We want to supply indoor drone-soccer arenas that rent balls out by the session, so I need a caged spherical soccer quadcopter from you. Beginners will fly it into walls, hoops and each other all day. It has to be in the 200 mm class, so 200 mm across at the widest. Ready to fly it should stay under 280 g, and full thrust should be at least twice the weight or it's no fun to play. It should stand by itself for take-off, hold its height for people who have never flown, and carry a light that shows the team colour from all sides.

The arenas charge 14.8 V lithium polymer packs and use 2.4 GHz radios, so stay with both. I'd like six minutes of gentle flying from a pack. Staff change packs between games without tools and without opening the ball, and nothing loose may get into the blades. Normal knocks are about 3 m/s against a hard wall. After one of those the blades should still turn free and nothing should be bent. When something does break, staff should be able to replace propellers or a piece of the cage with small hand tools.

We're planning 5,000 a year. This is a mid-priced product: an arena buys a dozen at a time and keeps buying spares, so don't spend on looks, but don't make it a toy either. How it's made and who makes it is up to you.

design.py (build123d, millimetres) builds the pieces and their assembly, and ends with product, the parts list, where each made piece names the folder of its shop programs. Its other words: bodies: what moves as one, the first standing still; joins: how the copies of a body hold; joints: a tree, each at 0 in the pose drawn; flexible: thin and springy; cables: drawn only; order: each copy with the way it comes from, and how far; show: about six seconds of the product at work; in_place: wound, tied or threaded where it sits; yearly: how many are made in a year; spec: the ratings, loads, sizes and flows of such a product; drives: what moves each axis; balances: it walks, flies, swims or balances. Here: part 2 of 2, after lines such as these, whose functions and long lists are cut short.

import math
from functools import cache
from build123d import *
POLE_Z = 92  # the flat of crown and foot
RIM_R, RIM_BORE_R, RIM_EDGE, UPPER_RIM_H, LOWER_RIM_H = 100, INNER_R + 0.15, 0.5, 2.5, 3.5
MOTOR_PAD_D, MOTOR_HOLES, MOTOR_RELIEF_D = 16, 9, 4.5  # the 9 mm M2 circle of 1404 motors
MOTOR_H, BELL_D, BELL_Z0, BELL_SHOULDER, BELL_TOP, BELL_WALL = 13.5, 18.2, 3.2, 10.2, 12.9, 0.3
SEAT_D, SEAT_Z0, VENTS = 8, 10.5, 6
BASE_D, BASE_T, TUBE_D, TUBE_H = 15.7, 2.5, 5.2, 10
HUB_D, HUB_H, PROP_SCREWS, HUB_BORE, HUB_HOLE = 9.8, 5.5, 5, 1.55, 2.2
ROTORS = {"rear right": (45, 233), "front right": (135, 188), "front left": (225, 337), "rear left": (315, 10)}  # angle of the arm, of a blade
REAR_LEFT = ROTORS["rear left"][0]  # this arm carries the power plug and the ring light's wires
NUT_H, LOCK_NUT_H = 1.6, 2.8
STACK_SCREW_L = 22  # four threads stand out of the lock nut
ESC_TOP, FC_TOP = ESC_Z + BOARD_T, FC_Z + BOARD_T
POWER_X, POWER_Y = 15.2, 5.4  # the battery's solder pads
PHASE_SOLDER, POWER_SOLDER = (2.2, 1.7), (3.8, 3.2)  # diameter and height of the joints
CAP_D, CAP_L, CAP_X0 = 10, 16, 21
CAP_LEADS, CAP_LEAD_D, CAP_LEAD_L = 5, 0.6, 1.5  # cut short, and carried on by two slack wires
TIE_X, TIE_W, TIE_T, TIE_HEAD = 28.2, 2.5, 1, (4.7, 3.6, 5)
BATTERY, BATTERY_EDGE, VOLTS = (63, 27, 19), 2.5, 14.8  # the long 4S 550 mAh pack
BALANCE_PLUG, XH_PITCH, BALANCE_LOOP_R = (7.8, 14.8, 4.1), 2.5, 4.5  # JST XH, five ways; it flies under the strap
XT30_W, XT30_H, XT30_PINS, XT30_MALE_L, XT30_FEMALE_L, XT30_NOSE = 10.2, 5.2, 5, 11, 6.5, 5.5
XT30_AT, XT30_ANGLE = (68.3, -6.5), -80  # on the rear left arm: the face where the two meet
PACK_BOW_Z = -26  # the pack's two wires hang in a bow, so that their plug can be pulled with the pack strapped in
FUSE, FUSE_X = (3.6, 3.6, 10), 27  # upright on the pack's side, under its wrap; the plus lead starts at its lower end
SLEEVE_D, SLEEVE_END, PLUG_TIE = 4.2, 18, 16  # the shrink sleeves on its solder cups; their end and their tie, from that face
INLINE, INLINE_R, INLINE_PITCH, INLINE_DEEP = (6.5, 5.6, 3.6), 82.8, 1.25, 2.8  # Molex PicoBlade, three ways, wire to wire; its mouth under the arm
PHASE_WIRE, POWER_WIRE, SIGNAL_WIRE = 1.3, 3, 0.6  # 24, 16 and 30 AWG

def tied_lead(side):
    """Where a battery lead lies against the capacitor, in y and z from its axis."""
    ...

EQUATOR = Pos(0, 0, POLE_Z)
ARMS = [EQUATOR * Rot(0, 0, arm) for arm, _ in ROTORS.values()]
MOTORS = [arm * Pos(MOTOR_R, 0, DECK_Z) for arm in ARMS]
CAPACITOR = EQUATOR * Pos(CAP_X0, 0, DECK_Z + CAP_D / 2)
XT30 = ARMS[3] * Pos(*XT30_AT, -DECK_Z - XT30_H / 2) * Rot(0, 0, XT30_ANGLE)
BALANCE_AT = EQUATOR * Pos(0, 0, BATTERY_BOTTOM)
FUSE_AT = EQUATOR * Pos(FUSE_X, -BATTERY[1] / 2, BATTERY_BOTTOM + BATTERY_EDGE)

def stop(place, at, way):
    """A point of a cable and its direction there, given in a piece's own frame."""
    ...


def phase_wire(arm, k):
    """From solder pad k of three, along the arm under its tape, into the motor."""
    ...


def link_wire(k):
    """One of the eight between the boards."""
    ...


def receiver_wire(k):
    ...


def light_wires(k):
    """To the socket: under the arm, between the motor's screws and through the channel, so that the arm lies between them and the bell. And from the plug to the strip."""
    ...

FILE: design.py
def power_wires(side, colour):
    """One pole, side -1 plus and 1 minus: from the speed controller to the plug, from the plug to the battery, and to the capacitor."""
    y, pad = -side * XT30_PINS / 2, Vector(POWER_X, side * POWER_Y, ESC_TOP + POWER_SOLDER[1] / 2)
    tied = (TIE_X - CAP_X0, tied_lead(side).X, tied_lead(side).Y)
    if side < 0:
        lead = [stop(EQUATOR, pad, (1, -0.4, 0)), stop(CAPACITOR, tied, (1, 0, -0.08)), stop(ARMS[3], (36, 20.7, 2.8), (1, 0.1, -0.45)), stop(ARMS[3], (53, 21.2, -2.6), (1, 0, -0.2))]
    else:  # across the capacitor's wires to the near side
        lead = [stop(EQUATOR, pad, (-0.25, -1, 0.75)), stop(EQUATOR, (20.1, -4.1, 11.3), (1.85, -1, -0.25)), stop(CAPACITOR, tied, (1, -0.03, -0.05)),
                stop(ARMS[3], (38, 18, 5.5), (1, -0.1, -0.6)), stop(ARMS[3], (52, 18.2, -2.2), (1, 0.1, -0.3))]
    lead.append(stop(XT30, (-SLEEVE_END, y, (XT30_H - SLEEVE_D) / 2), (1, 0, 0)))
    tail = [stop(XT30, (XT30_FEMALE_L / 2, y, -XT30_H / 2), (-0.1, -0.1, -1)), stop(EQUATOR, (37 + y, -40 - y / 2, PACK_BOW_Z), (-0.35, 1, 0)),
            stop(FUSE_AT, (0, -FUSE[1] / 2, 0), (0, 0.5, 1)) if side < 0 else stop(FUSE_AT, (-XT30_PINS, 0, POWER_WIRE / 2), (-0.1, 1, 0.3))]  # at the pack's lower edge
    arch = [stop(CAPACITOR, (-CAP_LEAD_L / 2, side * CAP_LEADS / 2, 0), (-1, 0, 0.7)), stop(EQUATOR, pad + Vector(0.2, -side * POWER_SOLDER[0] / 2, -0.9), (-1, side * 0.3, -0.55))]
    return [{"d": d, "finish": colour + " silicone", "through": way} for d, way in ((POWER_WIRE, lead), (POWER_WIRE, tail), (PHASE_WIRE, arch))]


def balance_wire(k):
    """One of five, a tap at each end of each cell: out of the pack's tail end and back under it."""
    y, z = (k - 2) * (PHASE_WIRE + 0.1), -BALANCE_PLUG[2] / 2
    turn = [stop(BALANCE_AT, (BATTERY[0] / 2 + BALANCE_LOOP_R * math.sin(a), y, z + BALANCE_LOOP_R * (1 + math.cos(a))), (math.cos(a), 0, -math.sin(a))) for a in map(math.radians, (0, 60, 120, 180))]
    return {"d": PHASE_WIRE, "finish": ("black" if k else "red") + " silicone", "through": [*turn, stop(BALANCE_AT, (BALANCE_PLUG[0] / 2, (k - 2) * XH_PITCH, z), (-1, 0, 0))]}


def copies(name, count, first=1):
    return [f"{name}-{k}" for k in range(first, first + count)]


def motor_parts(k, names):
    return [f"Motor {name}-{k}" for name in names]


def tapped(places, top, bottom):
    return [{"male": False, "d": 2, "pitch": 0.4, "from": [x, y, top], "to": [x, y, bottom]} for x, y in places]


CLEAR = "#e9eef0 translucent plastic"  # a tint would swallow a team's colour
MOTOR = "brushless drone motor, 1404 outrunner with domed bell, 3800 KV, 16.8 V, 12 A"
FIXED, TURNING = ("base", "stator", "windings"), ("bell", "magnet ring", "shaft", "clip")
PROPELLERS = ["Propeller CCW-1", "Propeller CW-1", "Propeller CCW-2", "Propeller CW-2"]
ESC, FC, PLATE, UPPER, LOWER = "Speed controller board-1", "Flight controller board-1", "Frame plate-1", "Upper cage half-1", "Lower cage half-1"
SOLDER = [*copies("Motor lead solder", 12), *copies("Battery lead solder", 2)]
WRAPS = [*copies("Arm wrap", 4), "Outer wrap-1"]
ABOVE, BELOW = {"from": [0, 0, 1]}, {"from": [0, 0, -1]}

product = {
    "name": "Caged soccer quadcopter drone",
    "yearly": 5000,
    "pieces": {
        "Upper cage half": {"folder": "upper_cage_half", "material": "PC", "finish": CLEAR},
        "Lower cage half": {"folder": "lower_cage_half", "material": "PC", "finish": CLEAR},
        "Frame plate": {"folder": "frame_plate", "material": "aluminium 7075-T6", "finish": "black anodised"},
        "Propeller CCW": {"folder": "propeller_ccw", "material": "PA6", "finish": "#e4e6ea plastic"},  # nylon fills a thinner blade than PC
        "Propeller CW": {"folder": "propeller_cw", "material": "PA6", "finish": "#e4e6ea plastic"},
        "Speed controller board": {"folder": "speed_controller_board", "material": "FR4", "finish": "black plastic"},
        "Flight controller board": {"folder": "flight_controller_board", "material": "FR4", "finish": "#1d6b4c plastic"},
        "Battery pad": {"folder": "battery_pad", "material": "rubber CR", "finish": "black rubber"},
        "Motor base": {"bought": MOTOR, "material": "aluminium 7075", "finish": "black anodised", "grams": 1.1, "threads": tapped([tuple(p.position)[:2] for p in PolarLocations(MOTOR_HOLES / 2, 4, 45)], 0, BASE_T)},
        "Motor bearing": {"bought": MOTOR, "material": "bearing steel", "finish": "steel", "grams": 0.1},
        "Motor stator": {"bought": MOTOR, "material": "silicon steel", "finish": "dark grey steel", "grams": 2.1},
        "Motor windings": {"bought": MOTOR, "material": "copper", "finish": "copper", "grams": 1.7},
        "Motor bell": {"bought": MOTOR, "material": "aluminium 7075", "finish": "#1288ae anodised", "grams": 1.1, "threads": tapped([(0, -PROP_SCREWS / 2), (0, PROP_SCREWS / 2)], MOTOR_H, SEAT_Z0)},
        "Motor magnet ring": {"bought": MOTOR, "material": "steel", "finish": "nickel", "grams": 2.8},  # twelve NdFeB magnets in a steel ring
        "Motor shaft": {"bought": MOTOR, "material": "stainless steel 420", "finish": "steel", "grams": 0.25},
        "Motor clip": {"bought": MOTOR, "material": "spring steel", "finish": "blackened steel", "grams": 0.01},
        "Rim screw": {"bought": "TAPPING 1.7x8", "finish": "nickel"},
        "Arm screw": {"bought": "TAPPING 2x12", "finish": "blackened steel"},
        "Motor screw": {"bought": "ISO4762 M2x5", "finish": "blackened steel"},
        "Propeller screw": {"bought": "ISO4762 M2x8", "finish": "blackened steel"},  # with a nylon locking patch
        "Stack screw": {"bought": f"ISO10642 M2x{STACK_SCREW_L}", "finish": "blackened steel"},
        "Stack nut": {"bought": "ISO4032 M2", "finish": "blackened steel"},
        "Stack lock nut": {"bought": "nylon-insert lock nut M2, DIN 985 pattern, 2.8 high", "material": "steel", "finish": "blackened steel", "grams": 0.15, "threads": tapped([(0, 0)], 0, LOCK_NUT_H)},
        "Grommet": {"bought": "damping grommet M2 for a 3 mm board hole", "material": "silicone", "finish": "#d8d23c rubber", "grams": 0.09},
        "Socket 4-way": {"bought": "JST SH socket SM04B-SRSS-TB, 1 A", "material": "PA6", "finish": "#e8e4dc plastic", "grams": 0.1},
        "Socket 3-way": {"bought": "JST SH socket SM03B-SRSS-TB, 1 A", "material": "PA6", "finish": "#e8e4dc plastic", "grams": 0.08},
        "Socket 8-way": {"bought": "JST SH socket SM08B-SRSS-TB, 1 A", "material": "PA6", "finish": "#e8e4dc plastic", "grams": 0.17},
        "Board cable plug": {"bought": "JST SH plug SHR-08V-S, 1 A", "material": "PBT", "finish": "white plastic", "grams": 0.15},
        "Receiver plug": {"bought": "JST SH plug SHR-04V-S, 1 A", "material": "PBT", "finish": "white plastic", "grams": 0.08},
        "Light plug": {"bought": "JST SH plug SHR-03V-S, 1 A", "material": "PBT", "finish": "white plastic", "grams": 0.06},
        "Capacitor": {"bought": "electrolytic capacitor 470 uF 35 V, low ESR, 10 x 16", "material": "aluminium", "finish": "#1b1b22 plastic", "grams": 1.9},
        "Motor lead solder": {"bought": "lead-free solder SAC305, 0.8 wire", "finish": "nickel", "grams": 0.03},  # a bright tin joint, flowed by hand
        "Battery lead solder": {"bought": "lead-free solder SAC305, 1.2 wire", "finish": "nickel", "grams": 0.1},  # likewise
        "Cable tie": {"bought": "cable tie 2.5 x 100, nylon, 80 N", "material": "pa66", "finish": "natural white nylon", "grams": 0.3, "flexible": True},
        "Plug tie": {"bought": "cable tie 2.5 x 100, nylon, 80 N", "material": "pa66", "finish": "black nylon", "grams": 0.2, "flexible": True},
        "Arm wrap": {"bought": "cloth harness tape, 15 wide", "material": "fabric", "finish": "black fabric", "grams": 0.15},
        "Outer wrap": {"bought": "cloth harness tape, 9 wide", "material": "fabric", "finish": "black fabric", "grams": 0.1},
        "Ring light socket": {"bought": "Molex PicoBlade wire-to-wire housing 51047-0300, 1 A", "material": "PBT", "finish": "#e8e4dc plastic", "grams": 0.12},
        "Ring light plug": {"bought": "Molex PicoBlade plug 51021-0300, 1 A", "material": "PBT", "finish": "white plastic", "grams": 0.06},
        "Receiver": {"bought": "2.4 GHz radio receiver module with ceramic aerial, 5 V 0.3 W, sleeved, on foam tape", "material": "FR4", "finish": "#38383c plastic", "grams": 0.7},
        "Ring light": {"bought": "addressable COB LED strip, 2.7 wide, 5 V 2 W, self-adhesive", "material": "silicone", "finish": "#d6c4a4 rubber", "grams": 3},
        "Battery": {"bought": "lithium polymer battery pack 4S, 14.8 V, 0.55 Ah, 95 C", "material": "lithium polymer", "finish": "#202024 plastic", "grams": 60},
        "Pack fuse": {"bought": "surface-mount fuse 30 A, 32 V DC, 10 long, glass-fibre body, under the pack's wrap", "material": "FR4", "finish": "#202024 plastic", "grams": 0.4},
        "Balance plug": {"bought": "JST XH plug XHP-5, 3 A", "material": "PA6", "finish": "white plastic", "grams": 0.4},
        "Battery strap": {"bought": "hook-and-loop strap 12 x 150", "material": "fabric", "finish": "black fabric", "grams": 1},
        "Power plug": {"bought": "XT30 plug, male, 15 A, 30 A peak", "material": "PA6", "finish": "#e2b632 plastic", "grams": 0.9},
        "Battery plug": {"bought": "XT30 angled plug, female, 15 A, 30 A peak", "material": "PA6", "finish": "#e2b632 plastic", "grams": 1},
    },
    "bodies": {"frame": [PLATE], **{f"{name} rotor": [*motor_parts(k + 1, TURNING), PROPELLERS[k], *copies("Propeller screw", 2, 2 * k + 1)] for k, name in enumerate(ROTORS)}},
    "joins": [
        # pad, light, receiver and tape come with their own adhesive
        ["Battery pad-1", PLATE, "glue"], ["Ring light-1", LOWER, "glue"], ["Receiver-1", "Arm wrap-1", "glue"],
        *[[tape, PLATE, "glue"] for tape in WRAPS], ["Ring light socket-1", "Outer wrap-1", "glue"],
        *[[socket, FC, "solder"] for socket in [*copies("Socket 4-way", 5), "Socket 3-way-1", "Socket 8-way-2"]],
        ["Socket 8-way-1", ESC, "solder"], *[[joint, ESC, "solder"] for joint in SOLDER],
        ["Pack fuse-1", "Battery-1", "solder"],  # to the plus tab, by the pack's maker
        # plugs hold by their contacts' springs and pull out by hand, they are no press fits
        ["Board cable plug-1", "Socket 8-way-1", "press"], ["Board cable plug-2", "Socket 8-way-2", "press"],
        ["Receiver plug-1", "Socket 4-way-5", "press"], ["Light plug-1", "Socket 3-way-1", "press"], ["Battery plug-1", "Power plug-1", "press"],
        ["Ring light plug-1", "Ring light socket-1", "press"],
        ["Cable tie-1", "Capacitor-1", "tie"], ["Cable tie-1", PLATE, "tie"], ["Plug tie-1", "Power plug-1", "tie"], ["Plug tie-1", PLATE, "tie"],
        *[["Battery strap-1", held, "tie"] for held in ("Battery-1", "Balance plug-1", PLATE)],  # closed by hooks and loops, not by a knot
    ],
    "joints": [{"name": f"{name} propeller", "type": "hinge", "on": "frame", "moves": f"{name} rotor", "at": list(motor.position), "axis": [0, 0, 1]} for name, motor in zip(ROTORS, MOTORS)],
    # 2.5 mN m an ampere: rated at 5 A, peak at 11 A; 40,000 rpm
    "drives": [{"joint": f"{name} propeller", "by": [f"Motor stator-{k + 1}", f"Motor magnet ring-{k + 1}"], "rated": 0.012, "peak": 0.028, "speed": 240000} for k, name in enumerate(ROTORS)],
    "balances": True,
    # Rails: battery, 14.8 V, good for 52 A; 4.3 A in hover and 30 A at most, through the XT30 plug (the hard disconnect) and 16 AWG to the speed controller and its capacitor;
    #   10 V 40 mA for the gates, from a regulator on the speed controller; battery, 0.3 A behind a 1 A fuse, over the board cable to the flight controller;
    #   5 V 0.7 A from its converter; 3.3 V from a regulator on each board, 0.1 A on the flight controller and 25 mA on the speed controller.
    # All of the pack's current passes a shunt, whose signal goes to the four motor controllers and the flight controller. One motor may take its 11 A,
    #   but the four together are held to the plug's 30 A, and to its 15 A over any ten seconds; a blocked motor is switched off.
    # As on racing drones, the pack has no protection board, since a cut-off in the air drops the ball; the charger balances the cells by the five-way lead.
    #   A 30 A fuse at the pack's plus tab carries the bursts and blows on a short.
    #   The flight controller measures the pack's voltage; the limits, the low-battery warning and the failsafe are firmware, which is not part of this design.
    # Each motor: a six-MOSFET bridge of the speed controller, by three wires along its arm; back EMF gives its position, the bridge brakes it.
    # Gyro and barometer: on the flight controller, which commands the four bridges over the board cable.
    # Receiver: 5 V and a serial port, four wires; it passes on the radio's arming switch.
    # Ring light: data, and 5 V behind a resettable fuse of its own; three wires, with a plug under the arm so that the lower half comes off.
    "cables": [
        *power_wires(-1, "red"), *power_wires(1, "black"), *[balance_wire(k) for k in range(5)],
        *[phase_wire(arm, k) for arm in range(4) for k in range(3)],
        *[link_wire(k) for k in range(8)], *[receiver_wire(k) for k in range(4)], *[wire for k in range(3) for wire in light_wires(k)],
    ],
    "order": [
        {"put": [PLATE]},
        {"put": copies("Stack screw", 4), **BELOW, "travel": 25},
        {"put": copies("Stack nut", 4), **ABOVE, "travel": 20},
        *[{"put": [*motor_parts(k, FIXED + TURNING), *copies("Motor bearing", 2, 2 * k - 1)], **ABOVE, "travel": 20} for k in range(1, 5)],
        {"put": copies("Motor screw", 16), **BELOW, "travel": 10},  # with removable thread locker
        {"group": "speed controller", "steps": [
            {"put": [ESC]},
            {"put": ["Socket 8-way-1"], **ABOVE, "travel": 10},
            {"put": copies("Grommet", 4), **ABOVE, "travel": 10},
            {"put": ["Board cable plug-1"], "from": [-1, 0, 0], "travel": 10}]},
        {"put": ["@speed controller"], **ABOVE, "travel": 25},
        {"put": SOLDER, **ABOVE, "travel": 15},  # the leads are soldered to their pads
        {"put": ["Capacitor-1"], **ABOVE, "travel": 20},
        {"put": ["Cable tie-1"], "in_place": "tied"},
        {"group": "flight controller", "steps": [
            {"put": [FC]},
            {"put": [*copies("Socket 4-way", 5), "Socket 3-way-1"], **ABOVE, "travel": 10},
            {"put": ["Socket 8-way-2"], **BELOW, "travel": 10},
            {"put": copies("Grommet", 4, 5), **BELOW, "travel": 10}]},
        {"put": ["@flight controller"], **ABOVE, "travel": 20},
        {"put": copies("Stack lock nut", 4), **ABOVE, "travel": 10},  # run down until they touch the grommets; the nylon keeps them there
        {"put": ["Battery pad-1"], **BELOW, "travel": 10},
        {"put": ["Board cable plug-2"], "from": [-1, 0, 0], "travel": 10},
        {"put": ["Receiver plug-1"], "from": [1, 0, 0], "travel": 10},
        {"put": ["Light plug-1"], "from": [0, -1, 0], "travel": 10},
        {"put": ["Ring light socket-1"], **BELOW, "travel": 10},
        {"put": WRAPS, "in_place": "wound"},
        {"put": ["Power plug-1"], **BELOW, "travel": 15},
        {"put": ["Plug tie-1"], "in_place": "tied"},
        {"put": ["Receiver-1"], **ABOVE, "travel": 20},
        {"put": PROPELLERS, **ABOVE, "travel": 15},
        {"put": copies("Propeller screw", 8), **ABOVE, "travel": 12},
        {"group": "lower cage", "steps": [{"put": [LOWER]}, {"put": ["Ring light-1"], **ABOVE, "travel": 15}]},
        {"put": ["@lower cage"], **BELOW, "travel": 40},
        {"put": ["Ring light plug-1"], "path": [list(Vector(INLINE_DEEP + 0.5, 0).rotate(Axis.Z, REAR_LEFT)), [0, 0, -8]]},  # it hangs on the strip
        {"put": [UPPER], "path": [[0, 0, 5], [-2.2, -2.2, 0], [0, 0, 35]]},  # a lug passes the tip of a blade
        {"put": copies("Rim screw", 16), **ABOVE, "travel": 10},
        {"put": copies("Arm screw", 4), **ABOVE, "travel": 14},
        {"group": "pack", "steps": [{"put": ["Battery-1"]}, {"put": ["Pack fuse-1"], "from": [0, -1, 0], "travel": 10}]},
        {"put": ["@pack"], "path": [[0, 0, -4], [-140, 0, 0]]},
        {"put": ["Balance plug-1"], **BELOW, "travel": 10},
        {"put": ["Battery strap-1"], "in_place": "threaded"},  # it goes through the slots before the boards go on, and is closed now
        {"put": ["Battery plug-1"], "from": list(Vector(1, 0).rotate(Axis.Z, REAR_LEFT + XT30_ANGLE)), "travel": 8},
    ],
    "show": [
        {"move": {f"{name} propeller": turns * 360 * (1 + lead * (-1) ** k) * (-1) ** k for k, name in enumerate(ROTORS)}, "seconds": seconds, "steady": steady}
        for turns, lead, seconds, steady in ((1, 0, 1.5, False), (6, 0, 2, True), (16, 0.125, 2.5, True))
    ],
    "spec": {"size": [2 * RIM_R, 2 * RIM_R, 2 * POLE_Z], "grams": 233, "volts": VOLTS, "watts": 64, "run_hours": 0.1},
}
